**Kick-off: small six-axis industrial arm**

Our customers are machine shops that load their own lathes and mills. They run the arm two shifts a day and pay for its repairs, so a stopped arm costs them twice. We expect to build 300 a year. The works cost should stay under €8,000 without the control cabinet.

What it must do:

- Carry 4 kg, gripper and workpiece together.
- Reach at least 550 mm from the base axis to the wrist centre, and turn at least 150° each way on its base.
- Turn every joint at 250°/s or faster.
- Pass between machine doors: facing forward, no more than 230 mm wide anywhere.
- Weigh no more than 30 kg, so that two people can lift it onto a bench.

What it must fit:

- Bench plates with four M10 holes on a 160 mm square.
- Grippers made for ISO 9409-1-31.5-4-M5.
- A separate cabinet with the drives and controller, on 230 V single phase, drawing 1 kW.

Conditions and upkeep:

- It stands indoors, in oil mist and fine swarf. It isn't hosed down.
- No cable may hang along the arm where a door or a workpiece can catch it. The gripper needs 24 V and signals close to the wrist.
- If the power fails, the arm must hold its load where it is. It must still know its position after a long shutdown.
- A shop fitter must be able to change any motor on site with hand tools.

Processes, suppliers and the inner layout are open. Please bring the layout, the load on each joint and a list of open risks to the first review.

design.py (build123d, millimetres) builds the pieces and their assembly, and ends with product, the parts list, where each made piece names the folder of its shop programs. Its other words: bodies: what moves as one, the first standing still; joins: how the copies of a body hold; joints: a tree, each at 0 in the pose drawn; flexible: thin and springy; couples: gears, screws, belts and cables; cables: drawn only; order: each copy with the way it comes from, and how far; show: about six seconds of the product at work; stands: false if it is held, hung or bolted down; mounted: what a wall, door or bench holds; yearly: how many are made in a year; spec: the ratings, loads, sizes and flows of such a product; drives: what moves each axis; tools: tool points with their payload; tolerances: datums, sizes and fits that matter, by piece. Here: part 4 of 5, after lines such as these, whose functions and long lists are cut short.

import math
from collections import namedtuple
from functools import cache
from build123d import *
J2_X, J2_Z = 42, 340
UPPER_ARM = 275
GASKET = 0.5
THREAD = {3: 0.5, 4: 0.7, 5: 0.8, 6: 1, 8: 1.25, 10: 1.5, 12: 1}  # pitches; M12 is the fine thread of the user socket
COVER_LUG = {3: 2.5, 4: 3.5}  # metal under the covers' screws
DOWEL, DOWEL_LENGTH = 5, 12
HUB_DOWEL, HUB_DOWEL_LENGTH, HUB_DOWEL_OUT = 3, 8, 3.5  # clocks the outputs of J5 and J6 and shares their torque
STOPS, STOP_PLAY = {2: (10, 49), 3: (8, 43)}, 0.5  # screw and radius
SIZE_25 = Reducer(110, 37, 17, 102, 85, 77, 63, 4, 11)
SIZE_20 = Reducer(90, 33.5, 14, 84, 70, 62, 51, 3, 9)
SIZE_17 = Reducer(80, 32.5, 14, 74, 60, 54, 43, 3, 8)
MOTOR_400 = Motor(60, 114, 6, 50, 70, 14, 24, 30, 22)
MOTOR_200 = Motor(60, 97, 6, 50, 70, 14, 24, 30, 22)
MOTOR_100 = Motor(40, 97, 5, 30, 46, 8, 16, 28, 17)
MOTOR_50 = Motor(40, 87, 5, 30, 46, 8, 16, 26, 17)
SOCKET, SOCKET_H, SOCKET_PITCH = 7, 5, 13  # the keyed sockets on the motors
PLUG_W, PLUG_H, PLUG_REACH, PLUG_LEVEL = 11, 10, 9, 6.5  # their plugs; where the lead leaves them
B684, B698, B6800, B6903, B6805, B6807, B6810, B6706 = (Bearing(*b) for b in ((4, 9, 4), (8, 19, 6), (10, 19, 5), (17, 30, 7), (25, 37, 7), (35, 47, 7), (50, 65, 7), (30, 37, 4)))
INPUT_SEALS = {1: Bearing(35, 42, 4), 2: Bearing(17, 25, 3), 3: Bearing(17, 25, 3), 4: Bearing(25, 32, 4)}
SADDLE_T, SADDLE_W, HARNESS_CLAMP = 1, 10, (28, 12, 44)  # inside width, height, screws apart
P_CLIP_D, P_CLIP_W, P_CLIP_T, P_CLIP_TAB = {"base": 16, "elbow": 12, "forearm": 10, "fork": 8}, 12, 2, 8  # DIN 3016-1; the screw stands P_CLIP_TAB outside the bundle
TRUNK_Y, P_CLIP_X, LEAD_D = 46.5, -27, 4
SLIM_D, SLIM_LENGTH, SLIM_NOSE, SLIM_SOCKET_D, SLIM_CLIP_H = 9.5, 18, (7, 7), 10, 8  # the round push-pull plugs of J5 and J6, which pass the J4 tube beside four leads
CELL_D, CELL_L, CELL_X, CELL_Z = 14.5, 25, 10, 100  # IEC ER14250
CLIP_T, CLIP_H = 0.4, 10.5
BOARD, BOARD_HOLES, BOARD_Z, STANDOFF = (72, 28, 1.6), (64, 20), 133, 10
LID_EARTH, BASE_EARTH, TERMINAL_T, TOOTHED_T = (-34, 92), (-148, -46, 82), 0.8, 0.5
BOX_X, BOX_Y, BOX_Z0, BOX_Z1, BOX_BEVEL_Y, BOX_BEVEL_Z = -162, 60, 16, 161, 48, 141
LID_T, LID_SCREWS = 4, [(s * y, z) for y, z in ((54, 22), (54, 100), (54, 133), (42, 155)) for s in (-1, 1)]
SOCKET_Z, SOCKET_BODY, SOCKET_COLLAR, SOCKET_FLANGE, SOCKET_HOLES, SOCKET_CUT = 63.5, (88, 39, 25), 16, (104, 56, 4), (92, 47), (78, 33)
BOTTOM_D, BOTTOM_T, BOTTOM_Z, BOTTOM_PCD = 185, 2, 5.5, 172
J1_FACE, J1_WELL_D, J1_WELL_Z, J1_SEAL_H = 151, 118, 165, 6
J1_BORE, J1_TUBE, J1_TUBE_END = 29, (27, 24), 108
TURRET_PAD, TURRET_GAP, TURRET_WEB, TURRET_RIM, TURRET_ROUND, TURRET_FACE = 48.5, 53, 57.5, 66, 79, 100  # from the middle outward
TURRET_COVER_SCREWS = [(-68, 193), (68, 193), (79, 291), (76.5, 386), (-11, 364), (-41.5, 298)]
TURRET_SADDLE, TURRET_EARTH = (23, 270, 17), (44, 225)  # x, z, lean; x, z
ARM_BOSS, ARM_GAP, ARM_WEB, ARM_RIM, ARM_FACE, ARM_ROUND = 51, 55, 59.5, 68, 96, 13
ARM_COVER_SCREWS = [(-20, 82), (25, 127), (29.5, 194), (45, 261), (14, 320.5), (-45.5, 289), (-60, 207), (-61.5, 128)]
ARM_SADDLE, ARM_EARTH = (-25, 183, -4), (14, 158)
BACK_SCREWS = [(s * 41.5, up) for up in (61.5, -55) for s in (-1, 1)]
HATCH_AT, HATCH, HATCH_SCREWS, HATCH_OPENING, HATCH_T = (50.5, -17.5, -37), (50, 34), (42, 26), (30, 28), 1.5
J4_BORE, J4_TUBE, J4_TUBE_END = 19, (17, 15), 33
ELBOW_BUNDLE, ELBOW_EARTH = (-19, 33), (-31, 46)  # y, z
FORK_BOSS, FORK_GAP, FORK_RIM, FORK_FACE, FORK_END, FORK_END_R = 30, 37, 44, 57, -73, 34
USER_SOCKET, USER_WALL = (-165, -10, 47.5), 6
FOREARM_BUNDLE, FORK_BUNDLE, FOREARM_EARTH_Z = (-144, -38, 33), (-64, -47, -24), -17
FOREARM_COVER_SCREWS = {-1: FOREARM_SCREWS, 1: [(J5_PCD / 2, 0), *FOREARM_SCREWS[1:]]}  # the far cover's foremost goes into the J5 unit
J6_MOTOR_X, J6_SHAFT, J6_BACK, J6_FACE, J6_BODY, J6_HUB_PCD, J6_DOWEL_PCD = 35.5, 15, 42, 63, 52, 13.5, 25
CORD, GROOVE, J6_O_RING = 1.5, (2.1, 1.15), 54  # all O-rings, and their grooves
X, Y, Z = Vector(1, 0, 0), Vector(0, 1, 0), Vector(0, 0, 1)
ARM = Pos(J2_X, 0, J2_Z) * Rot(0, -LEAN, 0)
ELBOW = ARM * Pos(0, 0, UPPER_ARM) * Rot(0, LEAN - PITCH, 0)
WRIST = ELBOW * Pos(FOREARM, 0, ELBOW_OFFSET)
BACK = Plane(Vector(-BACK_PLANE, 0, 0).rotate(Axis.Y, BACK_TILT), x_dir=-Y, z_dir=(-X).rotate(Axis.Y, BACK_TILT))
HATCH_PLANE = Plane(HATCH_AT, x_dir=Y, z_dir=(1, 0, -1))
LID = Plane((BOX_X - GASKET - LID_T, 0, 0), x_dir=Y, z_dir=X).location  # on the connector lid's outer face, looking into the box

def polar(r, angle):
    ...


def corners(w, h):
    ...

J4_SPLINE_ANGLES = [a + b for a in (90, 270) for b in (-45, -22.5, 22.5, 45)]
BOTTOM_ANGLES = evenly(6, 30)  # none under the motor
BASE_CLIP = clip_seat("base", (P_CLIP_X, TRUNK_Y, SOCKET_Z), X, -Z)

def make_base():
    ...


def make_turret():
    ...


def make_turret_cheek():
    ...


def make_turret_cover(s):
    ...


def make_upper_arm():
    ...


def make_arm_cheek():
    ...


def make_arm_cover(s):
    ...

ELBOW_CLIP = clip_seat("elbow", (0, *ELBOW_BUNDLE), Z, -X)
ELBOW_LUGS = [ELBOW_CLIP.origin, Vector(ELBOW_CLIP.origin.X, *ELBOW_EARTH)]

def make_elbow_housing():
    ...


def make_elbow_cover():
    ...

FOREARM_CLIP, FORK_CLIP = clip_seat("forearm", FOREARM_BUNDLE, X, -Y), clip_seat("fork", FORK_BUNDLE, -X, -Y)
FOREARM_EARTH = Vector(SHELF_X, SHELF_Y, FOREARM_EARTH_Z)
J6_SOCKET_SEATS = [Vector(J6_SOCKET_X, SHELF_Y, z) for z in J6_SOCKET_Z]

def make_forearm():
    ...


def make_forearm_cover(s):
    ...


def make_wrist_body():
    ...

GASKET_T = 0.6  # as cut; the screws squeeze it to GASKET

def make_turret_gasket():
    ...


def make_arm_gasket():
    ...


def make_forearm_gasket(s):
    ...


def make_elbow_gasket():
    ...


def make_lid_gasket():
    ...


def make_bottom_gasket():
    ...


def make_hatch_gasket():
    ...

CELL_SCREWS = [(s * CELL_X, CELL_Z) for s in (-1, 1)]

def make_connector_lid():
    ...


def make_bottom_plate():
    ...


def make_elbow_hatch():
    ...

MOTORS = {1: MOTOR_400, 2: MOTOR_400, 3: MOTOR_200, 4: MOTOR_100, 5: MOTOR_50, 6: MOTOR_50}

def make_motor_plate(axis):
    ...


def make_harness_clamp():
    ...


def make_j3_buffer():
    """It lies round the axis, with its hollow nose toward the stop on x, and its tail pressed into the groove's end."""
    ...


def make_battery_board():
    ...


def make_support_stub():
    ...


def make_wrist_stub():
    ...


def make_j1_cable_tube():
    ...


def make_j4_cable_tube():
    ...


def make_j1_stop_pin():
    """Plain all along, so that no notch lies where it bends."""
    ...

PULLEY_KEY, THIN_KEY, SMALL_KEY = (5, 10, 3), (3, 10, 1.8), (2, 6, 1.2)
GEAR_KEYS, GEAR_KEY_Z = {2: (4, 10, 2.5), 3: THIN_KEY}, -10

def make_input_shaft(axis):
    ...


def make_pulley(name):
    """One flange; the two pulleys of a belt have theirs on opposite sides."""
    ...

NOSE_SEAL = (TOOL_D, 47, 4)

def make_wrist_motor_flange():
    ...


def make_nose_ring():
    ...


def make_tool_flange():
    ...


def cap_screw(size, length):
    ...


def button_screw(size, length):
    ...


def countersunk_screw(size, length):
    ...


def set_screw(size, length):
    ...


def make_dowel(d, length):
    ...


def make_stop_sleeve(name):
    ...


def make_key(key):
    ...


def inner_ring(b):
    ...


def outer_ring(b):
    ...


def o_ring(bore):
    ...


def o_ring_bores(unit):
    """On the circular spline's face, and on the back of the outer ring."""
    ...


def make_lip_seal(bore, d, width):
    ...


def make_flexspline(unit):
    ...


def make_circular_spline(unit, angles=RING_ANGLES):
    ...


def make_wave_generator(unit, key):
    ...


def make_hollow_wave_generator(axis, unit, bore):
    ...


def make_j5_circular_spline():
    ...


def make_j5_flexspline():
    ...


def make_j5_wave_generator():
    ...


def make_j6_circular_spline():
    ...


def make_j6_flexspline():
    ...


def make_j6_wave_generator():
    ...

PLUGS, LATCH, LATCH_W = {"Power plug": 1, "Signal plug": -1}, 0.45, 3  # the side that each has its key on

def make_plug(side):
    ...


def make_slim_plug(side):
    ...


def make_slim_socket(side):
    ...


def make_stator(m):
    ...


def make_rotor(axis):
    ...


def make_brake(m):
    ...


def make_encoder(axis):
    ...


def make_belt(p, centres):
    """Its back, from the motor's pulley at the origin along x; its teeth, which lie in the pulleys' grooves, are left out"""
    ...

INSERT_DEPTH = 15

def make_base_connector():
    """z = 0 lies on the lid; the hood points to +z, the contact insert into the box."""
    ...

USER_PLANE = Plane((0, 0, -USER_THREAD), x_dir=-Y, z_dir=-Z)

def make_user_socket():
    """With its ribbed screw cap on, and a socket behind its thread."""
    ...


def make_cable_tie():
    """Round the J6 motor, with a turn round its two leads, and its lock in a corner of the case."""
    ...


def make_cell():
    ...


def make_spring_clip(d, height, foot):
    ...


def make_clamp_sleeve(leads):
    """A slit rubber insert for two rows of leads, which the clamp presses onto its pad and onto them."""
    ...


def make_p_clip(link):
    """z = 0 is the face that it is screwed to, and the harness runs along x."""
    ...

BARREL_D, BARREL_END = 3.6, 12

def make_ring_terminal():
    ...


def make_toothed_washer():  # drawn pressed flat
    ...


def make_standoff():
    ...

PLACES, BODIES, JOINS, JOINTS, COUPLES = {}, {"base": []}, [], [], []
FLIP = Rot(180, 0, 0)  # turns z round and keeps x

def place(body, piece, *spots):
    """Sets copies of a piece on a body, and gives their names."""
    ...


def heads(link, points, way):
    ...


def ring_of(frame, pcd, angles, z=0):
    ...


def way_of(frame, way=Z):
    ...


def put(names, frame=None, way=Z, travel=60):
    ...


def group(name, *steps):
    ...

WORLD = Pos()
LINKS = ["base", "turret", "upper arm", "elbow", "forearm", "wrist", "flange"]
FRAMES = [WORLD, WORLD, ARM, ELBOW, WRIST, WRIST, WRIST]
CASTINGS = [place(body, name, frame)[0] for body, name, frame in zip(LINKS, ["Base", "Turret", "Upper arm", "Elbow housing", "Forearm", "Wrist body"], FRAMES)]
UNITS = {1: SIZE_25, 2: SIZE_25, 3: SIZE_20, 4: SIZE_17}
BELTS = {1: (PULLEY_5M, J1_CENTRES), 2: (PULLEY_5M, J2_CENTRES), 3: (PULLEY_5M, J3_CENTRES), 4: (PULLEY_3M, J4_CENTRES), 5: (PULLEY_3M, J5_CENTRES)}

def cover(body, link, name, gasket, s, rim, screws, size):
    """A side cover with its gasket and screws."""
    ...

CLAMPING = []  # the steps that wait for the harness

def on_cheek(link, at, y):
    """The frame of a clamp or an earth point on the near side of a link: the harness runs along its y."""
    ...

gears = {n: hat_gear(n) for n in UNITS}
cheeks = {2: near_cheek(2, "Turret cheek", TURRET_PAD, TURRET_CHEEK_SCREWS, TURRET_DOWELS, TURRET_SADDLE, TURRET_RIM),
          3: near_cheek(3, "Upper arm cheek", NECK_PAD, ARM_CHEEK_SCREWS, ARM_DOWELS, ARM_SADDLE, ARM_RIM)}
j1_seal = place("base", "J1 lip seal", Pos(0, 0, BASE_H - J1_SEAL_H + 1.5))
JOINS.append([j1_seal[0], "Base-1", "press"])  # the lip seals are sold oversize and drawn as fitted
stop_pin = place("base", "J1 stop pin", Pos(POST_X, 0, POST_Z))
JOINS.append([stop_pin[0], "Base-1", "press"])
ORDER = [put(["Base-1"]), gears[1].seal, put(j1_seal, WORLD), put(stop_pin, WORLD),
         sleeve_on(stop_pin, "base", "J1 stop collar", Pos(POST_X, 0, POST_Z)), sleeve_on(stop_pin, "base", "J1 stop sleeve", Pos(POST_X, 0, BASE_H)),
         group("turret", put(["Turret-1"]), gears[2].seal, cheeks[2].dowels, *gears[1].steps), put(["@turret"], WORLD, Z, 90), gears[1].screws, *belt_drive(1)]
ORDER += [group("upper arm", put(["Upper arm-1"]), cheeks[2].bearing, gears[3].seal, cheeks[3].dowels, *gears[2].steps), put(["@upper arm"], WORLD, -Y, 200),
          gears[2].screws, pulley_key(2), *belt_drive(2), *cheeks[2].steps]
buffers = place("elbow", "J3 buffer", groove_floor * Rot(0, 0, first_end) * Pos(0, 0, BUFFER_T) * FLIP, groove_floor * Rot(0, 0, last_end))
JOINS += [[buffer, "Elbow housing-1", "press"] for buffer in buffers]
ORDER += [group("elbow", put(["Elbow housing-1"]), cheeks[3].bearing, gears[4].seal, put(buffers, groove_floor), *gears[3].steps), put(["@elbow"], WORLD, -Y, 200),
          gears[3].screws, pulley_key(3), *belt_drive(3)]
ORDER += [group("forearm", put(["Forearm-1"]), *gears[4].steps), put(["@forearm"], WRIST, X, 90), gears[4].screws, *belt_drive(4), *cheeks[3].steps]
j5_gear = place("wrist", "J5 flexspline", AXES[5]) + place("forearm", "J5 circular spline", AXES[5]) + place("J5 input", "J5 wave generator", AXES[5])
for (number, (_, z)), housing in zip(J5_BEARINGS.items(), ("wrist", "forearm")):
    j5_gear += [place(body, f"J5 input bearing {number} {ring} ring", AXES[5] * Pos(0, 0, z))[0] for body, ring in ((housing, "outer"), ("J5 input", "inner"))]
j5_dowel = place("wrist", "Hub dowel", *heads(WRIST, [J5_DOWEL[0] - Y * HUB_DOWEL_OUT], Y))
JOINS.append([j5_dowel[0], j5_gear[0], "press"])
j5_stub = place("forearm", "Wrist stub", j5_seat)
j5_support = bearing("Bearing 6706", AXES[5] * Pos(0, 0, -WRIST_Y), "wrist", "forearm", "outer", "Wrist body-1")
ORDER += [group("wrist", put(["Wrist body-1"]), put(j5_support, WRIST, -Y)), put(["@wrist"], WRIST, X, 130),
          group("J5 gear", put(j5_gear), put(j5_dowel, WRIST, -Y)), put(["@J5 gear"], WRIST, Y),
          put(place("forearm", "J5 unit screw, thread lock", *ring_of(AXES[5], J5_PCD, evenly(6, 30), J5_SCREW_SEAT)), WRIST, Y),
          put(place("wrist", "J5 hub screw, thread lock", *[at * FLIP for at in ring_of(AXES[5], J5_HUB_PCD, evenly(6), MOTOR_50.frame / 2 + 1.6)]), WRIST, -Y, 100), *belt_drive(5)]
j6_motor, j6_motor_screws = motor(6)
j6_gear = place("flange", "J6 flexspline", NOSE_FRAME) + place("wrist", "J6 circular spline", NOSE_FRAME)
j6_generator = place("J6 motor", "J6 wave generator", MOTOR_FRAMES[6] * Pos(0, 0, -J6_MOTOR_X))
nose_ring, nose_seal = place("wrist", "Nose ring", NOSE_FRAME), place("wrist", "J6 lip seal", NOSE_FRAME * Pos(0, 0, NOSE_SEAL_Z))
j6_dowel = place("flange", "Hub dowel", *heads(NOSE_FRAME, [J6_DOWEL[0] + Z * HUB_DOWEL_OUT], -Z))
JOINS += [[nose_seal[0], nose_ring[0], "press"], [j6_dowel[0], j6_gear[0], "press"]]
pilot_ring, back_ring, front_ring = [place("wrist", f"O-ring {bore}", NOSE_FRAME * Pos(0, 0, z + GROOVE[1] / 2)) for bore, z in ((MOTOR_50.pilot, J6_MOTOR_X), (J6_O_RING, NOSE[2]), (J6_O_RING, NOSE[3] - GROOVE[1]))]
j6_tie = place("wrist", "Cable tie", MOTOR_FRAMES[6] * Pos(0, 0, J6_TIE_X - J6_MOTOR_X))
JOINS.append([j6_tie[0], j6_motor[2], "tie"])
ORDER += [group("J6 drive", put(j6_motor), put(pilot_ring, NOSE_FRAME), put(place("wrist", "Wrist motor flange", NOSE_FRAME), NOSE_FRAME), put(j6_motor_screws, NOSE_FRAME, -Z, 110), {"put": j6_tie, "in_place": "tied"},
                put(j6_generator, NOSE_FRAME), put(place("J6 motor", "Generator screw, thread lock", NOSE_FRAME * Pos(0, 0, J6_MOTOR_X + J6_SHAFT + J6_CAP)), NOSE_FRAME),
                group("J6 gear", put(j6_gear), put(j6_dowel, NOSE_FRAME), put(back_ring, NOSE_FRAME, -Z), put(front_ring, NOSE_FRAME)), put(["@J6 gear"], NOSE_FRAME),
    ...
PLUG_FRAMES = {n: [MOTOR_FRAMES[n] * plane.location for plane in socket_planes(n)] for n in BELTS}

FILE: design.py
PLUG_FRAMES[6] = heads(WRIST, [at - Y * SLIM_CLIP_H - X * SLIM_LENGTH / 2 for at in J6_SOCKET_SEATS], -X)
USER_PLUG = WRIST * Pos(USER_SOCKET) * USER_PLANE.location
# Earth points on the lid, the base, the turret, the upper arm, the elbow and the forearm; each terminal's barrel points along y.
EARTH_FRAMES = {"lid": LID * Pos(*LID_EARTH, LID_T), "base": Plane(BASE_EARTH, x_dir=-Y, z_dir=-X).location, "turret": on_cheek(1, (*TURRET_EARTH, -90), -TURRET_RIM),
                "upper arm": on_cheek(2, (*ARM_EARTH, -90), -ARM_RIM), "elbow": ELBOW * Plane(ELBOW_LUGS[1], x_dir=-Y, z_dir=-X).location, "forearm": WRIST * Plane(FOREARM_EARTH, x_dir=Z, z_dir=-Y).location}


def plug_in(link, piece, frame, socket, side):
    """A plug that comes in from side, and is pushed onto its socket."""
    plug = place(LINKS[link], piece, frame)
    JOINS.append([plug[0], socket, "snap"])
    return {"put": plug, "path": [way_of(frame, Z * ((SOCKET_H if piece in PLUGS else SLIM_NOSE[1]) + 0.5)), way_of(FRAMES[link], side * 60)]}


def earth_point(name, screw_="Earth screw", travel=110):
    """A ring terminal on a toothed washer, on a seat that is masked from the paint."""
    body, frame = name if name in LINKS else "base", EARTH_FRAMES[name]
    return [put(place(body, piece, frame * Pos(0, 0, z)), frame, Z, travel) for piece, z in (("Toothed washer", 0), ("Ring terminal", TOOTHED_T), (screw_, TOOTHED_T + TERMINAL_T))]


socket_seats = heads(WRIST, J6_SOCKET_SEATS, -Y)
socket_clips = place("forearm", "Socket clip", *[at * Rot(0, 0, 90) for at in socket_seats])
j6_sockets = [place("forearm", f"J6 {kind} socket", frame)[0] for kind, frame in zip(("power", "signal"), PLUG_FRAMES[6])]
JOINS += [[socket, clip, "clamp"] for socket, clip in zip(j6_sockets, socket_clips)]
ORDER += [put(socket_clips, WRIST, -Y), put(place("forearm", "Socket clip screw, thread lock", *[at * Pos(0, 0, CLIP_T) for at in socket_seats]), WRIST, -Y), put(j6_sockets, WRIST, -Y)]
ORDER += [plug_in(min(n - 1, 4), piece if n < 5 else f"Slim {piece.lower()}", frame, socket if n == 6 else f"J{n} motor encoder-1", {1: -Z, 4: -X}.get(n, -Y))
          for n, frames in PLUG_FRAMES.items() for piece, frame, socket in zip(PLUGS, frames, j6_sockets)]
ORDER += [plug_in(4, "Signal plug", USER_PLUG, "User socket-1", -Y), *CLAMPING]
for name, link, seat in (("base", 0, BASE_CLIP), ("elbow", 3, ELBOW_CLIP), ("forearm", 4, FOREARM_CLIP), ("fork", 4, FORK_CLIP)):
    body, frame = LINKS[link], FRAMES[link] * seat.location
    ORDER += [put(place(body, f"P-clip {P_CLIP_D[name]}", frame), frame, Z, 110),
              put(place(body, f"{'Short P-clip' if name == 'fork' else 'P-clip'} screw, thread lock", frame * Pos(0, 0, P_CLIP_T)), frame, Z, 110)]
ORDER += [step for link in LINKS[:5] for step in earth_point(link)]

# ---------------------------------------------------------------- the lid of the connector box
LID_INSIDE, CONNECTOR = LID * Pos(0, 0, LID_T), LID * Pos(0, SOCKET_Z) * FLIP
board_posts = [LID * Pos(x, BOARD_Z + y) for x, y in corners(*BOARD_HOLES)]
standoffs = place("base", "Standoff", *board_posts)
cells = place("base", "Encoder cell", *[LID_INSIDE * Pos(x, y, CLIP_H) * Rot(90, 0, 0) for x, y in CELL_SCREWS])
clips = place("base", "Cell clip", *[LID_INSIDE * Pos(x, y) for x, y in CELL_SCREWS])
JOINS += [[post, "Connector lid-1", "press"] for post in standoffs] + [[cell, clip, "clamp"] for cell, clip in zip(cells, clips)]
ORDER += [group("lid", put(place("base", "Connector lid", LID)), put(standoffs, LID, -Z),
                put(place("base", "Base connector", CONNECTOR), CONNECTOR), put(place("base", "Connector screw, thread lock", *[CONNECTOR * Pos(x, y, SOCKET_FLANGE[2]) for x, y in corners(*SOCKET_HOLES)]), CONNECTOR),
                put(place("base", "Battery board", LID * Pos(0, BOARD_Z, STANDOFF)), LID), put(place("base", "Board screw, thread lock", *[at * Pos(0, 0, STANDOFF + BOARD[2]) for at in board_posts]), LID),
                put(clips, LID), put(place("base", "Cell clip screw, thread lock", *[LID_INSIDE * Pos(x, y, CLIP_T) for x, y in CELL_SCREWS]), LID), put(cells, LID),
                *earth_point("lid", "Lid earth screw", 60)),
          put(place("base", "Lid gasket", LID_INSIDE * Pos(0, 0, (GASKET - GASKET_T) / 2)), LID, -Z), put(["@lid"], LID, -Z),
          put(place("base", "Lid screw", *[LID * Pos(x, y) * FLIP for x, y in LID_SCREWS]), LID, -Z),
          put(place("base", "Bottom gasket", Pos(0, 0, BOTTOM_Z - (GASKET + GASKET_T) / 2)), WORLD, -Z), put(place("base", "Bottom plate", Pos(0, 0, BOTTOM_Z - GASKET - BOTTOM_T)), WORLD, -Z),
          put(place("base", "Bottom screw", *[at * FLIP for at in ring_of(WORLD, BOTTOM_PCD, BOTTOM_ANGLES, BOTTOM_Z - GASKET - BOTTOM_T)]), WORLD, -Z)]

# ---------------------------------------------------------------- covers
back, hatch = ELBOW * BACK.location, ELBOW * HATCH_PLANE.location
ORDER += [put(place("elbow", "Elbow gasket", back * Pos(0, 0, (GASKET - GASKET_T) / 2)), back), put(place("elbow", "Elbow cover", back), back),
          put(place("elbow", "Cover screw M3", *[back * Pos(u, v, GASKET + COVER_LUG[3]) for u, v in BACK_SCREWS]), back),
          put(place("elbow", "Hatch gasket", hatch * Pos(0, 0, (GASKET - GASKET_T) / 2)), hatch), put(place("elbow", "Elbow hatch", hatch * Pos(0, 0, GASKET)), hatch),
          put(place("elbow", "Cover screw M3", *[hatch * Pos(x, y, GASKET + HATCH_T) for x, y in corners(*HATCH_SCREWS)]), hatch)]
for s in (1, -1):
    ORDER += [*cover("turret", WORLD, "Turret", "Turret gasket", s, TURRET_RIM, TURRET_COVER_SCREWS, 4), *cover("upper arm", ARM, "Upper arm", "Upper arm gasket", s, ARM_RIM, ARM_COVER_SCREWS, 4),
              *cover("forearm", WRIST, "Forearm", "Forearm gasket, far" if s > 0 else "Forearm gasket", s, FORK_RIM, FOREARM_COVER_SCREWS[s], 3)]

# ================================================================ harness
# The leads are torsion cable for 360 degrees a metre: ETFE cores, a spiral screen and a thin polyurethane jacket, greased in the coils, loops and tubes.
# P is a motor's power and brake, E its encoder, U the user's, G the earth.
LEAD_KIND = "robot torsion cable, rated +-360 degrees a metre, ETFE cores, PUR jacket"
LEAD_BEND = 3.25  # diameters
BUNDLE_D = P_CLIP_D | {"turret": 15}
COIL_STEP, COIL_BEND = 45, 45  # degrees from corner to corner; the widest radius
# Each coil's middle on its plane, its radius, its first and last angle, and its first and last height over that plane.
J1_COIL = ((21, 10.5), 36, (67.5, -652.5), (SOCKET_Z, 22))
J2_OUTER_COIL, J2_INNER_COIL = ((J2_X, J2_Z), 35, (-22.5, 157.5), (83, 86)), ((0, 0), 32, (202.5, 382.5), (4, 20))
J3_COIL = ((-5, -15), 26, (-22.5, -202.5), (29, 30))
J4_COIL = ((-4, 40), 22, (67.5, -607.5), (-8, -35))
J5_COIL_R, J5_COIL_PITCH, J5_COIL_TURNS = 24.5, 4.5, 3  # that of J5 is flat, and winds inward
J5_COIL_X, J5_STACK_X = -8, (-42, -26)  # the middle of its rear halves and of its bend into the stub; where its two leads come to lie one on the other
J2_LAY, J3_LAY, J4_LAY = -55, 105, 135  # degrees that the leads go round their bundle in the coil, to reach the next clamp in order
ELBOW_ROWS = Vector(polar(1, 16))  # how the bundle is turned in the elbow's clip
LEAD_SIZES, COLOURS = {"P1": 5, "P2": 5, "P3": 5, "G": 2.5}, {"P": "orange rubber", "E": "black rubber", "U": "grey rubber", "G": "green rubber"}


def lead_d(lead):
    return LEAD_SIZES.get(lead, LEAD_D)


def shares(leads, whole):
    """The middles of leads that share a width, or the degrees of a ring, by their diameters."""
    sizes = [lead_d(lead) for lead in leads]
    return [(lead, whole * (sum(sizes[:k]) + sizes[k] / 2) / sum(sizes)) for k, lead in enumerate(leads)]


def in_rows(*rows):
    """Where each lead lies in a flat bundle, such as fills the window of a clamp's sleeve."""
    width = len(rows[0].split()) * LEAD_D
    return {lead: (at - width / 2, ((len(rows) - 1) / 2 - k) * LEAD_D) for k, row in enumerate(rows) for lead, at in shares(row.split(), width)}


def in_ring(link, ring, core, first=0):
    """Where each lead lies in the round bundle of a link, which a P-clip presses a little."""
    d = BUNDLE_D[link]
    outer = {lead: polar((d - lead_d(lead)) / 2, first + a) for lead, a in shares(ring.split(), 360)}
    return outer | {lead: (at - len(core.split()) * LEAD_D / 2, 0) for lead, at in shares(core.split(), len(core.split()) * LEAD_D)}


def laid_round(ring, lay):
    return {lead: Vector(at).rotate(Axis.Z, lay) for lead, at in ring.items()}


J1_ROWS = in_rows("E4 P6 U P5", "P2 E6 G E3", "E2 P4 E5 P3")
TWELVE, TEN = in_rows("P2 E4 P6 U P5 E3", "E2 P4 E6 G E5 P3"), in_rows("E4 P6 U P5 E3", "P4 E6 G E5 P3")

BASE_RING, ELBOW_RING, FOREARM_RING = in_ring("base", "E3 P5 U P6 E4 P2 E2 P4 E5 P3", "E6 G", -20), in_ring("elbow", "P5 U P6 E4 P4 E6 E5", "G"), in_ring("forearm", "P5 U P6 E6 E5", "G", 15)
TURRET_RING = in_ring("turret", "E3 P5 U P6 E4 P4 E5 P3", "E6 G", -20)


def spot(link, x, y, z):
    return LINKS[link], (FRAMES[link] * Pos(x, y, z)).position


def up_the_cheek(link, saddle, y, z):
    """A point on the straight run through a harness clamp."""
    return spot(link, saddle[0] + (z - saddle[1]) * math.tan(math.radians(saddle[2])), y, z)


def coil(plane, middle, radius, angles, heights):
    """The corners round a loose coil."""
    steps, corner_r = round(abs(angles[1] - angles[0]) / COIL_STEP), radius / math.cos(math.radians(COIL_STEP / 2))
    turn, rise = (angles[1] - angles[0]) / steps, (heights[1] - heights[0]) / steps
    return [plane.from_local_coords(Vector(*middle, heights[0] + k * rise) + polar(corner_r, angles[0] + k * turn)) for k in range(steps + 1)]


def coiled(name, link, ring, *points, lay=0):
    """A free stretch of the trunk, which winds up and opens out as its joint turns."""
    return {f"{name} coil {k}": (spot(link, *at), laid_round(ring, lay * (k + 1) / len(points)), None) for k, at in enumerate(points)}


INSERT_X = BOX_X - GASKET - LID_T + INSERT_DEPTH
TURRET_RUN, ARM_RUN, FORK_RUN = -TURRET_RIM - HARNESS_CLAMP[1] / 2, -ARM_RIM - HARNESS_CLAMP[1] / 2, -49.3
LOOP_Z, J3_LOOP_R, J3_LOOP_Y = 104, 33, -79.5
# The corners of the trunk, each with the layout of the leads on the run that arrives there, and the direction of its rows in the link where a clamp sets it.
# Every lead is clamped on both sides of each joint that it crosses, with the joint in the middle of its range, and reaches its plug only beyond the clamp.
# Between its clamps the trunk is tied to nothing. It lies in coils like a clock spring's: under J1, on both sides of the J2 and J3 stubs, and behind J4.
# The coils take most of each joint's turn by winding up or opening out, but are drawn in one shape for all poses
# The loop behind the connector lets the lid come 50 mm off the box and tip down, for a change of cells.
TRUNK = {
    "insert": (spot(0, INSERT_X, 30, SOCKET_Z), BASE_RING, None),
    **{f"lid loop {k}": (spot(0, *at), BASE_RING, None) for k, at in enumerate([(-142, 30, SOCKET_Z), (-126, TRUNK_Y, SOCKET_Z), (-96, TRUNK_Y, SOCKET_Z), (-92, TRUNK_Y, LOOP_Z), (-50, TRUNK_Y, LOOP_Z), (-50, TRUNK_Y, SOCKET_Z)])},
    **coiled("J1", 0, BASE_RING, *coil(Plane.XY, *J1_COIL), (65, 23, 19), (52, -22, 13), (5, 2, 18)),
    "over J1": (spot(1, 0, 1, 206.5), J1_ROWS, X),
    "turret window": (up_the_cheek(1, TURRET_SADDLE, TURRET_RUN, 210.5), TWELVE, None),
    "turret clamp": (up_the_cheek(1, TURRET_SADDLE, TURRET_RUN, TURRET_SADDLE[1] - SADDLE_W / 2), TWELVE, X),
    "into J2 coil": (up_the_cheek(1, TURRET_SADDLE, TURRET_RUN, TURRET_SADDLE[1] + 2 * SADDLE_W), TWELVE, X),
    **coiled("J2 outer", 1, TURRET_RING, *coil(Plane.XZ, *J2_OUTER_COIL), (J2_X - 54, -89, J2_Z - 18), (J2_X - 11, -86, J2_Z - 46), (J2_X, -76, J2_Z)),
    **coiled("J2 inner", 2, TURRET_RING, (0, -10, 0), (1, 4, 46), (-51, 5, 26), *coil(Plane.XZ, *J2_INNER_COIL), (-18, -12, 73), lay=J2_LAY),
    "arm window": (up_the_cheek(2, ARM_SADDLE, ARM_RUN, 134), TEN, X),
    "arm clamp": (up_the_cheek(2, ARM_SADDLE, ARM_RUN, ARM_SADDLE[1] - SADDLE_W / 2), TEN, X),
    "over arm clamp": (up_the_cheek(2, ARM_SADDLE, ARM_RUN, ARM_SADDLE[1] + SADDLE_W), TEN, X),
    **{f"J3 loop {a}": (spot(2, polar(J3_LOOP_R, a)[0], J3_LOOP_Y, UPPER_ARM + polar(J3_LOOP_R, a)[1]), ELBOW_RING, None) for a in range(165, -16, -30)},
    **{f"under J3 {x}": (spot(2, x, J3_LOOP_Y, UPPER_ARM - 44), ELBOW_RING, None) for x in (26, -17)},
    **coiled("J3", 3, ELBOW_RING, (-17, J3_LOOP_Y, 2), (18, -32, 10), *coil(Plane.XZ, *J3_COIL), (-18, -29, 7), (0, ELBOW_BUNDLE[0], 13), lay=J3_LAY),
    "elbow clip": (spot(3, 0, ELBOW_BUNDLE[0], ELBOW_BUNDLE[1] + P_CLIP_W / 2), ELBOW_RING, ELBOW_ROWS),
    **coiled("J4", 3, FOREARM_RING, (0, ELBOW_BUNDLE[0], 59), *coil(Plane.YZ, *J4_COIL), (-39, 19, 68), (-61, 23, 40), (-49, -2, 28), lay=J4_LAY),
    **coiled("forearm", 4, laid_round(FOREARM_RING, J4_LAY), (-146, 0, 0), (-143, 18, FOREARM_BUNDLE[2]), (-88, 16, FOREARM_BUNDLE[2]), (-94, *FOREARM_BUNDLE[1:])),
    "forearm clip": (spot(4, FOREARM_BUNDLE[0] - P_CLIP_W / 2, *FOREARM_BUNDLE[1:]), laid_round(FOREARM_RING, J4_LAY), None),
}


@cache
def trunk_sections():
    """At each corner, the plane across the run that arrives, and the normal of the mitre. Between the clamps the bundle lies untwisted."""
    points, rows, out = [at for (_, at), *_ in TRUNK.values()], -Y, {}
    ways = [(b - a).normalized() for a, b in zip(points, points[1:])]
    for (name, ((body, at), _, clamped)), come, go in zip(TRUNK.items(), [ways[0], *ways], [*ways, ways[-1]]):
        rows = rows if clamped is None else Vector(way_of(FRAMES[LINKS.index(body)], clamped))
        plane, mitre = out[name] = Plane(at, x_dir=rows - come * rows.dot(come), z_dir=come), (come + go).normalized()
        rows = plane.x_dir - mitre * 2 * plane.x_dir.dot(mitre)
    return out


@cache
def coil_reaches():
    """How far before each corner of a coil its bend begins: the bend is as wide as the runs on both sides allow."""
    points = [at for (_, at), *_ in TRUNK.values()]
    runs = [b - a for a, b in zip(points, points[1:])]
    halves = [0, *[math.tan(math.radians(come.get_angle(go)) / 2) for come, go in zip(runs, runs[1:])], 0]
    radii = [run.length / (a + b) if a + b else COIL_BEND for run, a, b in zip(runs, halves, halves[1:])]
    return {name: halves[k] * min(radii[k - 1], radii[k], COIL_BEND) for k, name in enumerate(TRUNK) if "coil" in name}


def in_trunk(lead, last):
    """A lead's own corners along the trunk, from the connector's insert on. In a coil all leads bend about one centre."""
    out = []
    for name in list(TRUNK)[:list(TRUNK).index(last) + 1]:
        ((body, at), layout, _), (plane, mitre) = TRUNK[name], trunk_sections()[name]
        beside = plane.from_local_coords(layout[lead])
        early = (beside - at).dot(mitre) / plane.z_dir.dot(mitre)
        out.append((body, beside - plane.z_dir * early, *([coil_reaches()[name] - early] if name in coil_reaches() else [])))
    return out


def laid(corners_, d, finish):
    """A cable along straight runs, with a bend at each corner. A coil's corners say where their bends begin, and these run into one another."""
    ways = [(b[1] - a[1]).normalized() for a, b in zip(corners_, corners_[1:])]
    through = [(*corners_[0], ways[0])]
    for (body, at, *wide), come, go in zip(corners_[1:], ways, ways[1:]):
        angle = math.radians(come.get_angle(go))
        bend = wide[0] / math.tan(angle / 2) if wide else LEAD_BEND * d
        reach, middle = max(bend * math.tan(angle / 2), d / 2), (come + go).normalized()
        if not wide or (at - through[-1][1]).length > reach + d / 2:
            through.append((body, at - come * reach, come))
        through += [*([(body, at + (go - come).normalized() * bend * (1 / math.cos(angle / 2) - 1), middle)] if angle > 0.5 else []), (body, at + go * reach, go)]
    through.append((*corners_[-1], ways[-1]))
    return {"d": d, "finish": finish, "through": [[body, [round(v, 2) for v in at], [round(v, 4) for v in way]] for body, at, way in through]}


def into_plug(lead, run):
    """The last corner of a lead, run before its plug, and its end on that plug."""
    axis, frame = (5, USER_PLUG) if lead == "U" else (int(lead[1]), PLUG_FRAMES[int(lead[1])]["PE".index(lead[0])])
    angled = axis < 5 or lead == "U"
    return [(LINKS[min(axis - 1, 4)], (frame * (Pos(PLUG_H / 2 + x, 0, PLUG_LEVEL) if angled else Pos(0, 0, SLIM_LENGTH + x))).position) for x in (run, 0)]


def into_terminal(name, run):
    return [(name if name in LINKS else "base", (EARTH_FRAMES[name] * Pos(0, BARREL_END + y, TOOTHED_T + BARREL_D / 2)).position) for y in (run, 0)]


def on_lid(x, y, z):
    return "base", (LID * Pos(x, y, z)).position


def past(lead, clamp, run):
    """From the connector's insert through a clamp, and straight on."""
    corners_ = in_trunk(lead, clamp)
    return [*corners_, (corners_[-1][0], corners_[-1][1] + trunk_sections()[clamp][0].z_dir * run)]


def flat_coil(level):
    """The corners of one lead's turns round J5, each with the radius of its bend."""
    for k in range(J5_COIL_TURNS):
        front = J5_COIL_R - k * J5_COIL_PITCH
        rear = front - J5_COIL_PITCH / 2
        yield from [(*spot(4, front, level, z), front) for z in (-front, front)]
        yield from [(*spot(4, J5_COIL_X - rear, level, z), rear) for z in (front, front - 2 * rear)]


def leads():
    """Every lead from the base connector onward, by its corners."""
    for lead, start, y, z in (("P1", -24, -37, 50), ("E1", -30, -43, 62)):
        loop = [(INSERT_X, start, 57), (-126, start, 57), (-126, start, LOOP_Z), (-94, y, LOOP_Z), (-94, y, z), (-26.5, y - 4, z)]
        yield lead, [*[spot(0, *at) for at in loop], *into_plug(lead, z - 18)]
    for lead, over, x in (("P2", 42, -27), ("E2", 32, -13)):
        *run, turn = past(lead, "turret clamp", over)
        yield lead, [*run, turn, spot(1, x, TURRET_RUN - 4, turn[1].Z + 4), spot(1, into_plug(lead, 0)[0][1].X, TURRET_RUN - 4, 275), *into_plug(lead, 9)]
    for lead, over, x, y in (("P3", 22, 16, -82), ("E3", 17, 10, -77)):
        *run, turn = past(lead, "over arm clamp", over)
        level = (ARM.inverse() * Pos(into_plug(lead, 0)[0][1])).position.Z
        yield lead, [*run, turn, spot(2, x, y, ARM_SADDLE[1] + SADDLE_W + over), spot(2, x - 4, y, level), *into_plug(lead, x + 9)]
    for lead, bends, run in (("P4", [(-3, -28, 58), (-44, -38, 56), (-35, -32, 8)], 19), ("E4", [(-7, -22, 64), (-49, -37, 61), (-40, -33, 8)], 15)):
        yield lead, [*in_trunk(lead, "elbow clip"), *[spot(3, *at) for at in bends], *into_plug(lead, run)]
    for lead, bend, run in (("P5", (-168, -40, 34), 12), ("E5", (-171, -45, 31), 10), ("P6", (-167, -33, 27), 18), ("E6", (-165, -38, 26), 24)):
        yield lead, [*in_trunk(lead, "forearm clip"), spot(4, *bend), *into_plug(lead, run)]
    yield "U", [*past("U", "forearm clip", 15.5), into_plug("U", 0)[1]]
    yield "G", [*in_trunk("G", "forearm clip"), spot(4, -165, -37, 29), *into_terminal("forearm", 9)]
    # J6's flying leads are tied to their motor, come out through the wrist's stub, and lie in a flat coil round J5 under the cover, up to a clip before their sockets.
    for lead, frame, s in zip(("P6", "E6"), PLUG_FRAMES[6], (1, -1)):
        (x, y, z), side, beside = FORK_BUNDLE, s * LEAD_D / 2, -(MOTOR_50.frame + LEAD_D) / 2
        level, inner = FORK_RUN - side, J5_COIL_R - J5_COIL_TURNS * J5_COIL_PITCH
        turns = [*[spot(4, u, level, v) for u, v in zip(J5_STACK_X, (z + side, -J5_COIL_R))], *flat_coil(level)]
        bend = math.hypot(level - beside, inner + side) / 2
        yield lead, [*[("forearm", (frame * Pos(0, 0, -SLIM_LENGTH - run)).position) for run in (0, 6)], *[spot(4, x + run, y, z + side) for run in (-11, 9)], *turns,
                     (*spot(4, J5_COIL_X + bend, level, -inner), bend), (*spot(5, J5_COIL_X + bend, beside, side), bend), spot(5, J6_MOTOR_X - MOTOR_50.length + MOTOR_50.encoder, beside, side)]
    # The earth's branches are spliced to it inside the clamps.
    yield "G", [*past("G", "turret clamp", -6)[-2:], spot(1, 22, TURRET_RUN - 8, 246), spot(1, 17, TURRET_RUN - 8, TURRET_EARTH[1]), *into_terminal("turret", 4)]
    yield "G", [*past("G", "arm clamp", -4)[-2:], spot(2, -18, ARM_RUN - 10, ARM_EARTH[1]), *into_terminal("upper arm", 4)]
    yield "G", [spot(3, 0, *ELBOW_BUNDLE), past("G", "elbow clip", 4)[-1], spot(3, 15, -12, 52), spot(3, 13, -17, 68), *into_terminal("elbow", 10)]
    yield "G", [*into_terminal("lid", 9)[::-1], on_lid(LID_EARTH[0], LID_EARTH[1] + BARREL_END + 9, 28), on_lid(-22, SOCKET_Z + 10, 28), on_lid(-22, SOCKET_Z + 10, INSERT_DEPTH)]
    yield "G", [*into_terminal("base", 28)[::-1], spot(0, -132, -44, 122), spot(0, -134, -35, 76), spot(0, INSERT_X, -35, 76)]


# Supply rails, all from the controller's cabinet through the base connector, unless said otherwise:
#   motor phases: one drive for each axis on a 325 V link from 230 V mains, which limits the current to that of the reducer's peak: J1 and J2 2.8 A (5.5 A), J3 1.6 A (3.3), J4 1.1 A (2.7), J5 and J6 0.7 A (2.3);
#     each on its orange lead to that motor's power plug; three phases and earth of 0.75 mm2 for J1 to J3, and of 0.34 mm2 for the wrist's three
#   brakes: 24 V, 0.3 A each, from six brake outputs, on a pair of 0.14 mm2 in the same orange lead; the cabinet's two-channel stop circuit cuts the drives and drops the brakes
#   encoders: 5 V, 0.1 A each, and a serial pair to each drive, on the black lead (three pairs of 0.14 mm2) to that motor's signal plug
#   turn counters: 3.6 V, 0.2 mA, from two cells, each through its own resistor and diode on the battery board, to the connector's insert, and on in a pair of each black lead
#   user lines: 24 V, 1 A, on the grey lead to the socket on the forearm
#   earth: green and yellow, 1.5 mm2, from the insert to a screw in the base, to one in the lid, and along the trunk to screws in turret, upper arm, elbow and forearm; the wrist through its motor's earth core
# Fuses are in the cabinet. No plug holds both phases and encoder or user lines, and in the base connector an empty row lies between the phases and the rest.
# The harness is one tested piece, and is threaded from the base with its plugs on, one lead after another: through J1 the angled plugs first, through J4 the user's first.
# The J4 belt comes off over the leads drawn back from the forearm; that of J1 over the connector's insert.
# The cells' plugs are JST PH with two poles; the encoders' is JST XH with three, the middle one empty, so that neither fits in the other's place.
BOARD_PLUGS, BOARD_TOP, XH_PITCH = (-16, 0, 18), STANDOFF + BOARD[2], 2.5
CABLES = [{"name": f"{lead}: {LEAD_KIND}"} | laid(run, lead_d(lead), COLOURS[lead[0]]) for lead, run in leads()]
for x, plug_x in zip((-CELL_X, CELL_X), BOARD_PLUGS):
    level, top, bottom, side = LID_T + CLIP_H, CELL_Z + CELL_L / 2, CELL_Z - CELL_L / 2, x + math.copysign(11, x)
    CABLES += [laid([on_lid(x, top, level), on_lid(x, top + 7, level), on_lid(plug_x - 1, top + 11, 27), on_lid(plug_x - 1, BOARD_Z, 27), on_lid(plug_x - 1, BOARD_Z, BOARD_TOP)], 1.2, "red rubber"),
               laid([on_lid(x, bottom, level), on_lid(x, bottom - 5, level), on_lid(side, bottom - 5, level + 2), on_lid(side, top, 32), on_lid(plug_x + 1, BOARD_Z, 32), on_lid(plug_x + 1, BOARD_Z, BOARD_TOP)], 1.2, "black rubber")]
CABLES += [laid([on_lid(x, BOARD_Z, BOARD_TOP), on_lid(x, BOARD_Z, 37), on_lid(x, SOCKET_Z + 10, 37), on_lid(x, SOCKET_Z + 10, INSERT_DEPTH)], 1.2, colour)
           for x, colour in ((BOARD_PLUGS[2] - XH_PITCH, "red rubber"), (BOARD_PLUGS[2] + XH_PITCH, "black rubber"))]

# Screws: standard, thread, length, and the class of those that carry an axis' torque; the others are 8.8.
SCREWS = {
    "Ring screw M4, thread lock": ("ISO4762", 4, 25, "12.9"),
    "Ring screw M3, thread lock": ("ISO4762", 3, 20, "12.9"),
    "Spline screw M4, thread lock": ("ISO4762", 4, 16, "12.9"),
    "Spline screw M3, thread lock": ("ISO4762", 3, 16, "12.9"),
    "J4 spline screw, thread lock": ("ISO4762", 3, 20, "12.9"),
    "J5 unit screw, thread lock": ("ISO4762", 3, 12, "12.9"),
    "J5 hub screw, thread lock": ("ISO10642", 3, 10, "10.9"),
    "Flange screw, thread lock": ("ISO4762", 3, 10, "12.9"),
    "Generator screw, thread lock": ("ISO7380", 3, 8),
    "Short nose screw, thread lock": ("ISO4762", 3, 20),
    "Long nose screw, thread lock": ("ISO4762", 3, 30),
    "Motor screw, thread lock": ("ISO4762", 4, 10),
    "Plate screw, thread lock": ("ISO4762", 4, 10),
    "Set screw M4, thread lock": ("ISO4026", 4, 5),
    "Set screw M3, thread lock": ("ISO4026", 3, 3),
    "Pinch screw, thread lock": ("ISO4762", 3, 12, "12.9"),
    "Cheek screw, thread lock": ("ISO4762", 5, 14),
    "Stub screw, thread lock": ("ISO4762", 4, 10),
    "Wrist stub screw, thread lock": ("ISO7380", 3, 8),
    "Clamp screw, thread lock": ("ISO4762", 3, 8),
    "Cover screw M4": ("ISO4762", 4, 10),
    "Cover screw M3": ("ISO4762", 3, 8),
    "Lid screw": ("ISO4762", 4, 10),
    "Connector screw, thread lock": ("ISO4762", 4, 8),
    "Bottom screw": ("ISO7380", 4, 8),
    "Board screw, thread lock": ("ISO7380", 3, 6),
    "Cell clip screw, thread lock": ("ISO7380", 3, 4),
    "Lid earth screw": ("ISO4762", 4, 5),
    "Earth screw": ("ISO4762", 4, 8),
    "P-clip screw, thread lock": ("ISO4762", 4, 10),
    "Short P-clip screw, thread lock": ("ISO4762", 4, 8),
    "Socket clip screw, thread lock": ("ISO7380", 3, 6),
    "J2 stop screw, thread lock": ("ISO4762", STOPS[2][0], 12, "12.9"),
    "J3 stop screw, thread lock": ("ISO4762", STOPS[3][0], 12, "12.9"),
}


def screw(name):
    standard, size, length = SCREWS[name][:3]
    return {"ISO4762": cap_screw, "ISO7380": button_screw, "ISO10642": countersunk_screw, "ISO4026": set_screw}[standard](size, length)


def copies(name, piece):
    return [at * piece for at in PLACES[name]]


if __name__ == "__main__":
    assembly = Compound(children=[
        *copies("Base", make_base()),  # Base
        *copies("Turret", make_turret()),  # Turret
        *copies("Turret cheek", make_turret_cheek()),  # Turret cheek
        *copies("Upper arm", make_upper_arm()),  # Upper arm
        *copies("Upper arm cheek", make_arm_cheek()),  # Upper arm cheek
        *copies("Elbow housing", make_elbow_housing()),  # Elbow housing
        *copies("Elbow cover", make_elbow_cover()),  # Elbow cover
        *copies("Forearm", make_forearm()),  # Forearm
        *copies("Wrist body", make_wrist_body()),  # Wrist body
        *copies("Turret cover, near", make_turret_cover(-1)),  # Turret cover, near
        *copies("Turret cover, far", make_turret_cover(1)),  # Turret cover, far
        *copies("Upper arm cover, near", make_arm_cover(-1)),  # Upper arm cover, near
        *copies("Upper arm cover, far", make_arm_cover(1)),  # Upper arm cover, far
        *copies("Forearm cover, near", make_forearm_cover(-1)),  # Forearm cover, near
        *copies("Forearm cover, far", make_forearm_cover(1)),  # Forearm cover, far
        *copies("Turret gasket", make_turret_gasket()),  # Turret gasket
        *copies("Upper arm gasket", make_arm_gasket()),  # Upper arm gasket
        *copies("Forearm gasket", make_forearm_gasket(-1)),  # Forearm gasket
        *copies("Forearm gasket, far", make_forearm_gasket(1)),  # Forearm gasket, far
        *copies("Elbow gasket", make_elbow_gasket()),  # Elbow gasket
        *copies("Lid gasket", make_lid_gasket()),  # Lid gasket
        *copies("Bottom gasket", make_bottom_gasket()),  # Bottom gasket
        *copies("Hatch gasket", make_hatch_gasket()),  # Hatch gasket
        *copies("Connector lid", make_connector_lid()),  # Connector lid
        *copies("Bottom plate", make_bottom_plate()),  # Bottom plate
        *copies("Elbow hatch", make_elbow_hatch()),  # Elbow hatch
        *copies("J1 motor plate", make_motor_plate(1)),  # J1 motor plate
        *copies("J2 motor plate", make_motor_plate(2)),  # J2 motor plate
        *copies("J3 motor plate", make_motor_plate(3)),  # J3 motor plate
        *copies("J4 motor plate", make_motor_plate(4)),  # J4 motor plate
        *copies("J5 motor plate", make_motor_plate(5)),  # J5 motor plate
        *copies("Harness clamp", make_harness_clamp()),  # Harness clamp
        *copies("Battery board", make_battery_board()),  # Battery board
        *copies("Support stub", make_support_stub()),  # Support stub
        *copies("Wrist stub", make_wrist_stub()),  # Wrist stub
        *copies("J1 cable tube", make_j1_cable_tube()),  # J1 cable tube
        *copies("J4 cable tube", make_j4_cable_tube()),  # J4 cable tube
        *copies("J2 input shaft", make_input_shaft(2)),  # J2 input shaft
        *copies("J3 input shaft", make_input_shaft(3)),  # J3 input shaft
        *copies("Pulley 5M", make_pulley("Pulley 5M")),  # Pulley 5M
        *copies("Hollow pulley 5M", make_pulley("Hollow pulley 5M")),  # Hollow pulley 5M
        *copies("Pulley 3M", make_pulley("Pulley 3M")),  # Pulley 3M
        *copies("Hollow pulley 3M", make_pulley("Hollow pulley 3M")),  # Hollow pulley 3M
        *copies("Wrist motor flange", make_wrist_motor_flange()),  # Wrist motor flange
        *copies("Nose ring", make_nose_ring()),  # Nose ring
        *copies("Tool flange", make_tool_flange()),  # Tool flange
        *copies("J1 stop pin", make_j1_stop_pin()),  # J1 stop pin
        *copies("J3 buffer", make_j3_buffer()),  # J3 buffer
        *copies("J1 motor stator", make_stator(MOTORS[1])),  # J1 motor stator
        *copies("J1 motor rotor", make_rotor(1)),  # J1 motor rotor
        *copies("J1 motor brake", make_brake(MOTORS[1])),  # J1 motor brake
        *copies("J1 motor encoder", make_encoder(1)),  # J1 motor encoder
        *copies("J2 motor stator", make_stator(MOTORS[2])),  # J2 motor stator
        *copies("J2 motor rotor", make_rotor(2)),  # J2 motor rotor
        *copies("J2 motor brake", make_brake(MOTORS[2])),  # J2 motor brake
        *copies("J2 motor encoder", make_encoder(2)),  # J2 motor encoder
        *copies("J3 motor stator", make_stator(MOTORS[3])),  # J3 motor stator
        *copies("J3 motor rotor", make_rotor(3)),  # J3 motor rotor
        *copies("J3 motor brake", make_brake(MOTORS[3])),  # J3 motor brake
        *copies("J3 motor encoder", make_encoder(3)),  # J3 motor encoder
        *copies("J4 motor stator", make_stator(MOTORS[4])),  # J4 motor stator
        *copies("J4 motor rotor", make_rotor(4)),  # J4 motor rotor
        *copies("J4 motor brake", make_brake(MOTORS[4])),  # J4 motor brake
        *copies("J4 motor encoder", make_encoder(4)),  # J4 motor encoder
        *copies("J5 motor stator", make_stator(MOTORS[5])),  # J5 motor stator
        *copies("J5 motor rotor", make_rotor(5)),  # J5 motor rotor
        *copies("J5 motor brake", make_brake(MOTORS[5])),  # J5 motor brake
        *copies("J5 motor encoder", make_encoder(5)),  # J5 motor encoder
        *copies("J6 motor stator", make_stator(MOTORS[6])),  # J6 motor stator
        *copies("J6 motor rotor", make_rotor(6)),  # J6 motor rotor
        *copies("J6 motor brake", make_brake(MOTORS[6])),  # J6 motor brake
        *copies("J6 motor encoder", make_encoder(6)),  # J6 motor encoder
        *copies("J1 flexspline", make_flexspline(UNITS[1])),  # J1 flexspline
        *copies("J1 circular spline", make_circular_spline(UNITS[1])),  # J1 circular spline
        *copies("J1 wave generator", make_hollow_wave_generator(1, UNITS[1], J1_BORE)),  # J1 wave generator
        *copies("J2 flexspline", make_flexspline(UNITS[2])),  # J2 flexspline
        *copies("J2 circular spline", make_circular_spline(UNITS[2])),  # J2 circular spline
        *copies("J2 wave generator", make_wave_generator(UNITS[2], GEAR_KEYS[2])),  # J2 wave generator
        *copies("J3 flexspline", make_flexspline(UNITS[3])),  # J3 flexspline
        *copies("J3 circular spline", make_circular_spline(UNITS[3])),  # J3 circular spline
        *copies("J3 wave generator", make_wave_generator(UNITS[3], GEAR_KEYS[3])),  # J3 wave generator
        *copies("J4 flexspline", make_flexspline(UNITS[4])),  # J4 flexspline
        *copies("J4 circular spline", make_circular_spline(UNITS[4], J4_SPLINE_ANGLES)),  # J4 circular spline
        *copies("J4 wave generator", make_hollow_wave_generator(4, UNITS[4], J4_BORE)),  # J4 wave generator
        *copies("J5 flexspline", make_j5_flexspline()),  # J5 flexspline
        *copies("J5 circular spline", make_j5_circular_spline()),  # J5 circular spline
        *copies("J5 wave generator", make_j5_wave_generator()),  # J5 wave generator
        *copies("J5 input bearing 684 outer ring", outer_ring(B684)),  # J5 input bearing 684 outer ring
        *copies("J5 input bearing 684 inner ring", inner_ring(B684)),  # J5 input bearing 684 inner ring
        *copies("J5 input bearing 6800 outer ring", outer_ring(B6800)),  # J5 input bearing 6800 outer ring
        *copies("J5 input bearing 6800 inner ring", inner_ring(B6800)),  # J5 input bearing 6800 inner ring
        *copies("J6 flexspline", make_j6_flexspline()),  # J6 flexspline
        *copies("J6 circular spline", make_j6_circular_spline()),  # J6 circular spline
        *copies("J6 wave generator", make_j6_wave_generator()),  # J6 wave generator

        *copies("J1 belt", make_belt(*BELTS[1])),  # J1 belt
        *copies("J2 belt", make_belt(*BELTS[2])),  # J2 belt
        *copies("J3 belt", make_belt(*BELTS[3])),  # J3 belt
        *copies("J4 belt", make_belt(*BELTS[4])),  # J4 belt
        *copies("J5 belt", make_belt(*BELTS[5])),  # J5 belt
        *copies("Bearing 698 outer ring", outer_ring(B698)),  # Bearing 698 outer ring
        *copies("Bearing 698 inner ring", inner_ring(B698)),  # Bearing 698 inner ring
        *copies("Bearing 6800 outer ring", outer_ring(B6800)),  # Bearing 6800 outer ring
        *copies("Bearing 6800 inner ring", inner_ring(B6800)),  # Bearing 6800 inner ring
        *copies("Bearing 6903 outer ring", outer_ring(B6903)),  # Bearing 6903 outer ring
        *copies("Bearing 6903 inner ring", inner_ring(B6903)),  # Bearing 6903 inner ring
        *copies("Bearing 6805 outer ring", outer_ring(B6805)),  # Bearing 6805 outer ring
        *copies("Bearing 6805 inner ring", inner_ring(B6805)),  # Bearing 6805 inner ring
        *copies("Bearing 6807 outer ring", outer_ring(B6807)),  # Bearing 6807 outer ring
        *copies("Bearing 6807 inner ring", inner_ring(B6807)),  # Bearing 6807 inner ring
        *copies("Bearing 6810 outer ring", outer_ring(B6810)),  # Bearing 6810 outer ring
        *copies("Bearing 6810 inner ring", inner_ring(B6810)),  # Bearing 6810 inner ring
        *copies("Bearing 6706 outer ring", outer_ring(B6706)),  # Bearing 6706 outer ring
        *copies("Bearing 6706 inner ring", inner_ring(B6706)),  # Bearing 6706 inner ring
        *copies("O-ring 65", o_ring(o_ring_bores(SIZE_25)[0])),  # O-ring 65
        *copies("O-ring 90", o_ring(o_ring_bores(SIZE_25)[1])),  # O-ring 90
        *copies("O-ring 53", o_ring(o_ring_bores(SIZE_20)[0])),  # O-ring 53
        *copies("O-ring 72", o_ring(o_ring_bores(SIZE_20)[1])),  # O-ring 72
        *copies("O-ring 45", o_ring(o_ring_bores(SIZE_17)[0])),  # O-ring 45
        *copies("O-ring 62", o_ring(o_ring_bores(SIZE_17)[1])),  # O-ring 62
        *copies("O-ring 54", o_ring(J6_O_RING)),  # O-ring 54
        *copies("O-ring 30", o_ring(MOTOR_50.pilot)),  # O-ring 30
        *copies("J1 lip seal", make_lip_seal(SIZE_25.d, J1_WELL_D, J1_SEAL_H)),  # J1 lip seal
        *copies("J6 lip seal", make_lip_seal(*NOSE_SEAL)),  # J6 lip seal
        *copies("Input seal 35", make_lip_seal(*INPUT_SEALS[1])),  # Input seal 35
        *copies("Input seal 17", make_lip_seal(*INPUT_SEALS[2])),  # Input seal 17
        *copies("Input seal 25", make_lip_seal(*INPUT_SEALS[4])),  # Input seal 25
        *copies("J1 stop collar", make_stop_sleeve("J1 stop collar")),  # J1 stop collar
        *copies("J1 stop sleeve", make_stop_sleeve("J1 stop sleeve")),  # J1 stop sleeve
        *copies("J2 stop sleeve", make_stop_sleeve("J2 stop sleeve")),  # J2 stop sleeve
        *copies("Pulley key", make_key(PULLEY_KEY)),  # Pulley key
        *copies("J2 gear key", make_key(GEAR_KEYS[2])),  # J2 gear key
        *copies("J3 gear key", make_key(GEAR_KEYS[3])),  # J3 gear key
        *copies("Clamp sleeve, turret", make_clamp_sleeve(12)),  # Clamp sleeve, turret
        *copies("Clamp sleeve, upper arm", make_clamp_sleeve(10)),  # Clamp sleeve, upper arm
        *copies("P-clip 16", make_p_clip("base")),  # P-clip 16
        *copies("P-clip 12", make_p_clip("elbow")),  # P-clip 12
        *copies("P-clip 10", make_p_clip("forearm")),  # P-clip 10
        *copies("P-clip 8", make_p_clip("fork")),  # P-clip 8
        *copies("Cable tie", make_cable_tie()),  # Cable tie
        *copies("Power plug", make_plug(PLUGS["Power plug"])),  # Power plug
        *copies("Signal plug", make_plug(PLUGS["Signal plug"])),  # Signal plug
        *copies("Slim power plug", make_slim_plug(PLUGS["Power plug"])),  # Slim power plug
        *copies("Slim signal plug", make_slim_plug(PLUGS["Signal plug"])),  # Slim signal plug
        *copies("J6 power socket", make_slim_socket(PLUGS["Power plug"])),  # J6 power socket
        *copies("J6 signal socket", make_slim_socket(PLUGS["Signal plug"])),  # J6 signal socket
        *copies("Socket clip", make_spring_clip(SLIM_SOCKET_D, SLIM_CLIP_H, 6.4)),  # Socket clip
        *copies("Ring terminal", make_ring_terminal()),  # Ring terminal
        *copies("Toothed washer", make_toothed_washer()),  # Toothed washer
        *copies("Dowel", make_dowel(DOWEL, DOWEL_LENGTH)),  # Dowel
        *copies("Hub dowel", make_dowel(HUB_DOWEL, HUB_DOWEL_LENGTH)),  # Hub dowel
        *copies("Standoff", make_standoff()),  # Standoff
        *copies("Base connector", make_base_connector()),  # Base connector
        *copies("User socket", make_user_socket()),  # User socket
        *copies("Encoder cell", make_cell()),  # Encoder cell
        *copies("Cell clip", make_spring_clip(CELL_D, CLIP_H, 9)),  # Cell clip
        *copies("Ring screw M4, thread lock", screw("Ring screw M4, thread lock")),  # Ring screw M4, thread lock
        *copies("Ring screw M3, thread lock", screw("Ring screw M3, thread lock")),  # Ring screw M3, thread lock
        *copies("Spline screw M4, thread lock", screw("Spline screw M4, thread lock")),  # Spline screw M4, thread lock
        *copies("Spline screw M3, thread lock", screw("Spline screw M3, thread lock")),  # Spline screw M3, thread lock
        *copies("J4 spline screw, thread lock", screw("J4 spline screw, thread lock")),  # J4 spline screw, thread lock
        *copies("J5 unit screw, thread lock", screw("J5 unit screw, thread lock")),  # J5 unit screw, thread lock
        *copies("J5 hub screw, thread lock", screw("J5 hub screw, thread lock")),  # J5 hub screw, thread lock
        *copies("Flange screw, thread lock", screw("Flange screw, thread lock")),  # Flange screw, thread lock
        *copies("Generator screw, thread lock", screw("Generator screw, thread lock")),  # Generator screw, thread lock
        *copies("Short nose screw, thread lock", screw("Short nose screw, thread lock")),  # Short nose screw, thread lock
        *copies("Long nose screw, thread lock", screw("Long nose screw, thread lock")),  # Long nose screw, thread lock
        *copies("Motor screw, thread lock", screw("Motor screw, thread lock")),  # Motor screw, thread lock
        *copies("Plate screw, thread lock", screw("Plate screw, thread lock")),  # Plate screw, thread lock
        *copies("Set screw M4, thread lock", screw("Set screw M4, thread lock")),  # Set screw M4, thread lock
        *copies("Set screw M3, thread lock", screw("Set screw M3, thread lock")),  # Set screw M3, thread lock
        *copies("Pinch screw, thread lock", screw("Pinch screw, thread lock")),  # Pinch screw, thread lock
        *copies("Cheek screw, thread lock", screw("Cheek screw, thread lock")),  # Cheek screw, thread lock
        *copies("Stub screw, thread lock", screw("Stub screw, thread lock")),  # Stub screw, thread lock
        *copies("Wrist stub screw, thread lock", screw("Wrist stub screw, thread lock")),  # Wrist stub screw, thread lock
        *copies("Clamp screw, thread lock", screw("Clamp screw, thread lock")),  # Clamp screw, thread lock
        *copies("Cover screw M4", screw("Cover screw M4")),  # Cover screw M4
        *copies("Cover screw M3", screw("Cover screw M3")),  # Cover screw M3
        *copies("Lid screw", screw("Lid screw")),  # Lid screw
        *copies("Connector screw, thread lock", screw("Connector screw, thread lock")),  # Connector screw, thread lock
        *copies("Bottom screw", screw("Bottom screw")),  # Bottom screw
        *copies("Board screw, thread lock", screw("Board screw, thread lock")),  # Board screw, thread lock
        *copies("Cell clip screw, thread lock", screw("Cell clip screw, thread lock")),  # Cell clip screw, thread lock
        *copies("Lid earth screw", screw("Lid earth screw")),  # Lid earth screw
        *copies("Earth screw", screw("Earth screw")),  # Earth screw
        *copies("P-clip screw, thread lock", screw("P-clip screw, thread lock")),  # P-clip screw, thread lock
        *copies("Short P-clip screw, thread lock", screw("Short P-clip screw, thread lock")),  # Short P-clip screw, thread lock
        *copies("Socket clip screw, thread lock", screw("Socket clip screw, thread lock")),  # Socket clip screw, thread lock
        *copies("J2 stop screw, thread lock", screw("J2 stop screw, thread lock")),  # J2 stop screw, thread lock
        *copies("J3 stop screw, thread lock", screw("J3 stop screw, thread lock")),  # J3 stop screw, thread lock
    ])

PAINT, CAST, BAR, SHEET = "#ddd5ce paint", "aluminium A356", "aluminium 6061-T6", "aluminium 5052-H32"  # the foundry heat-treats the castings to T6, a step left out
SERVOS = {MOTOR_400: (400, 1.27, 4.4, 1.3, 1600), MOTOR_200: (200, 0.64, 2.2, 1.3, 1200), MOTOR_100: (100, 0.32, 1.1, 0.32, 620), MOTOR_50: (50, 0.16, 0.56, 0.32, 520)}  # W, N m rated, peak, brake, grams
GEARS = {1: ("hollow shaft hat", 25, 1400), 2: ("hat", 25, 1100), 3: ("hat", 20, 810), 4: ("hollow shaft hat", 17, 700), 5: ("sealed shaft-input flat cup", 17, 290), 6: ("flat cup", 17, 360)}  # kind, size, grams


def holes(pcd, angles, size, z0, z1):
    return [{"male": False, "d": size, "pitch": THREAD[size], "from": [*polar(pcd / 2, a), z0], "to": [*polar(pcd / 2, a), z1]} for a in angles]
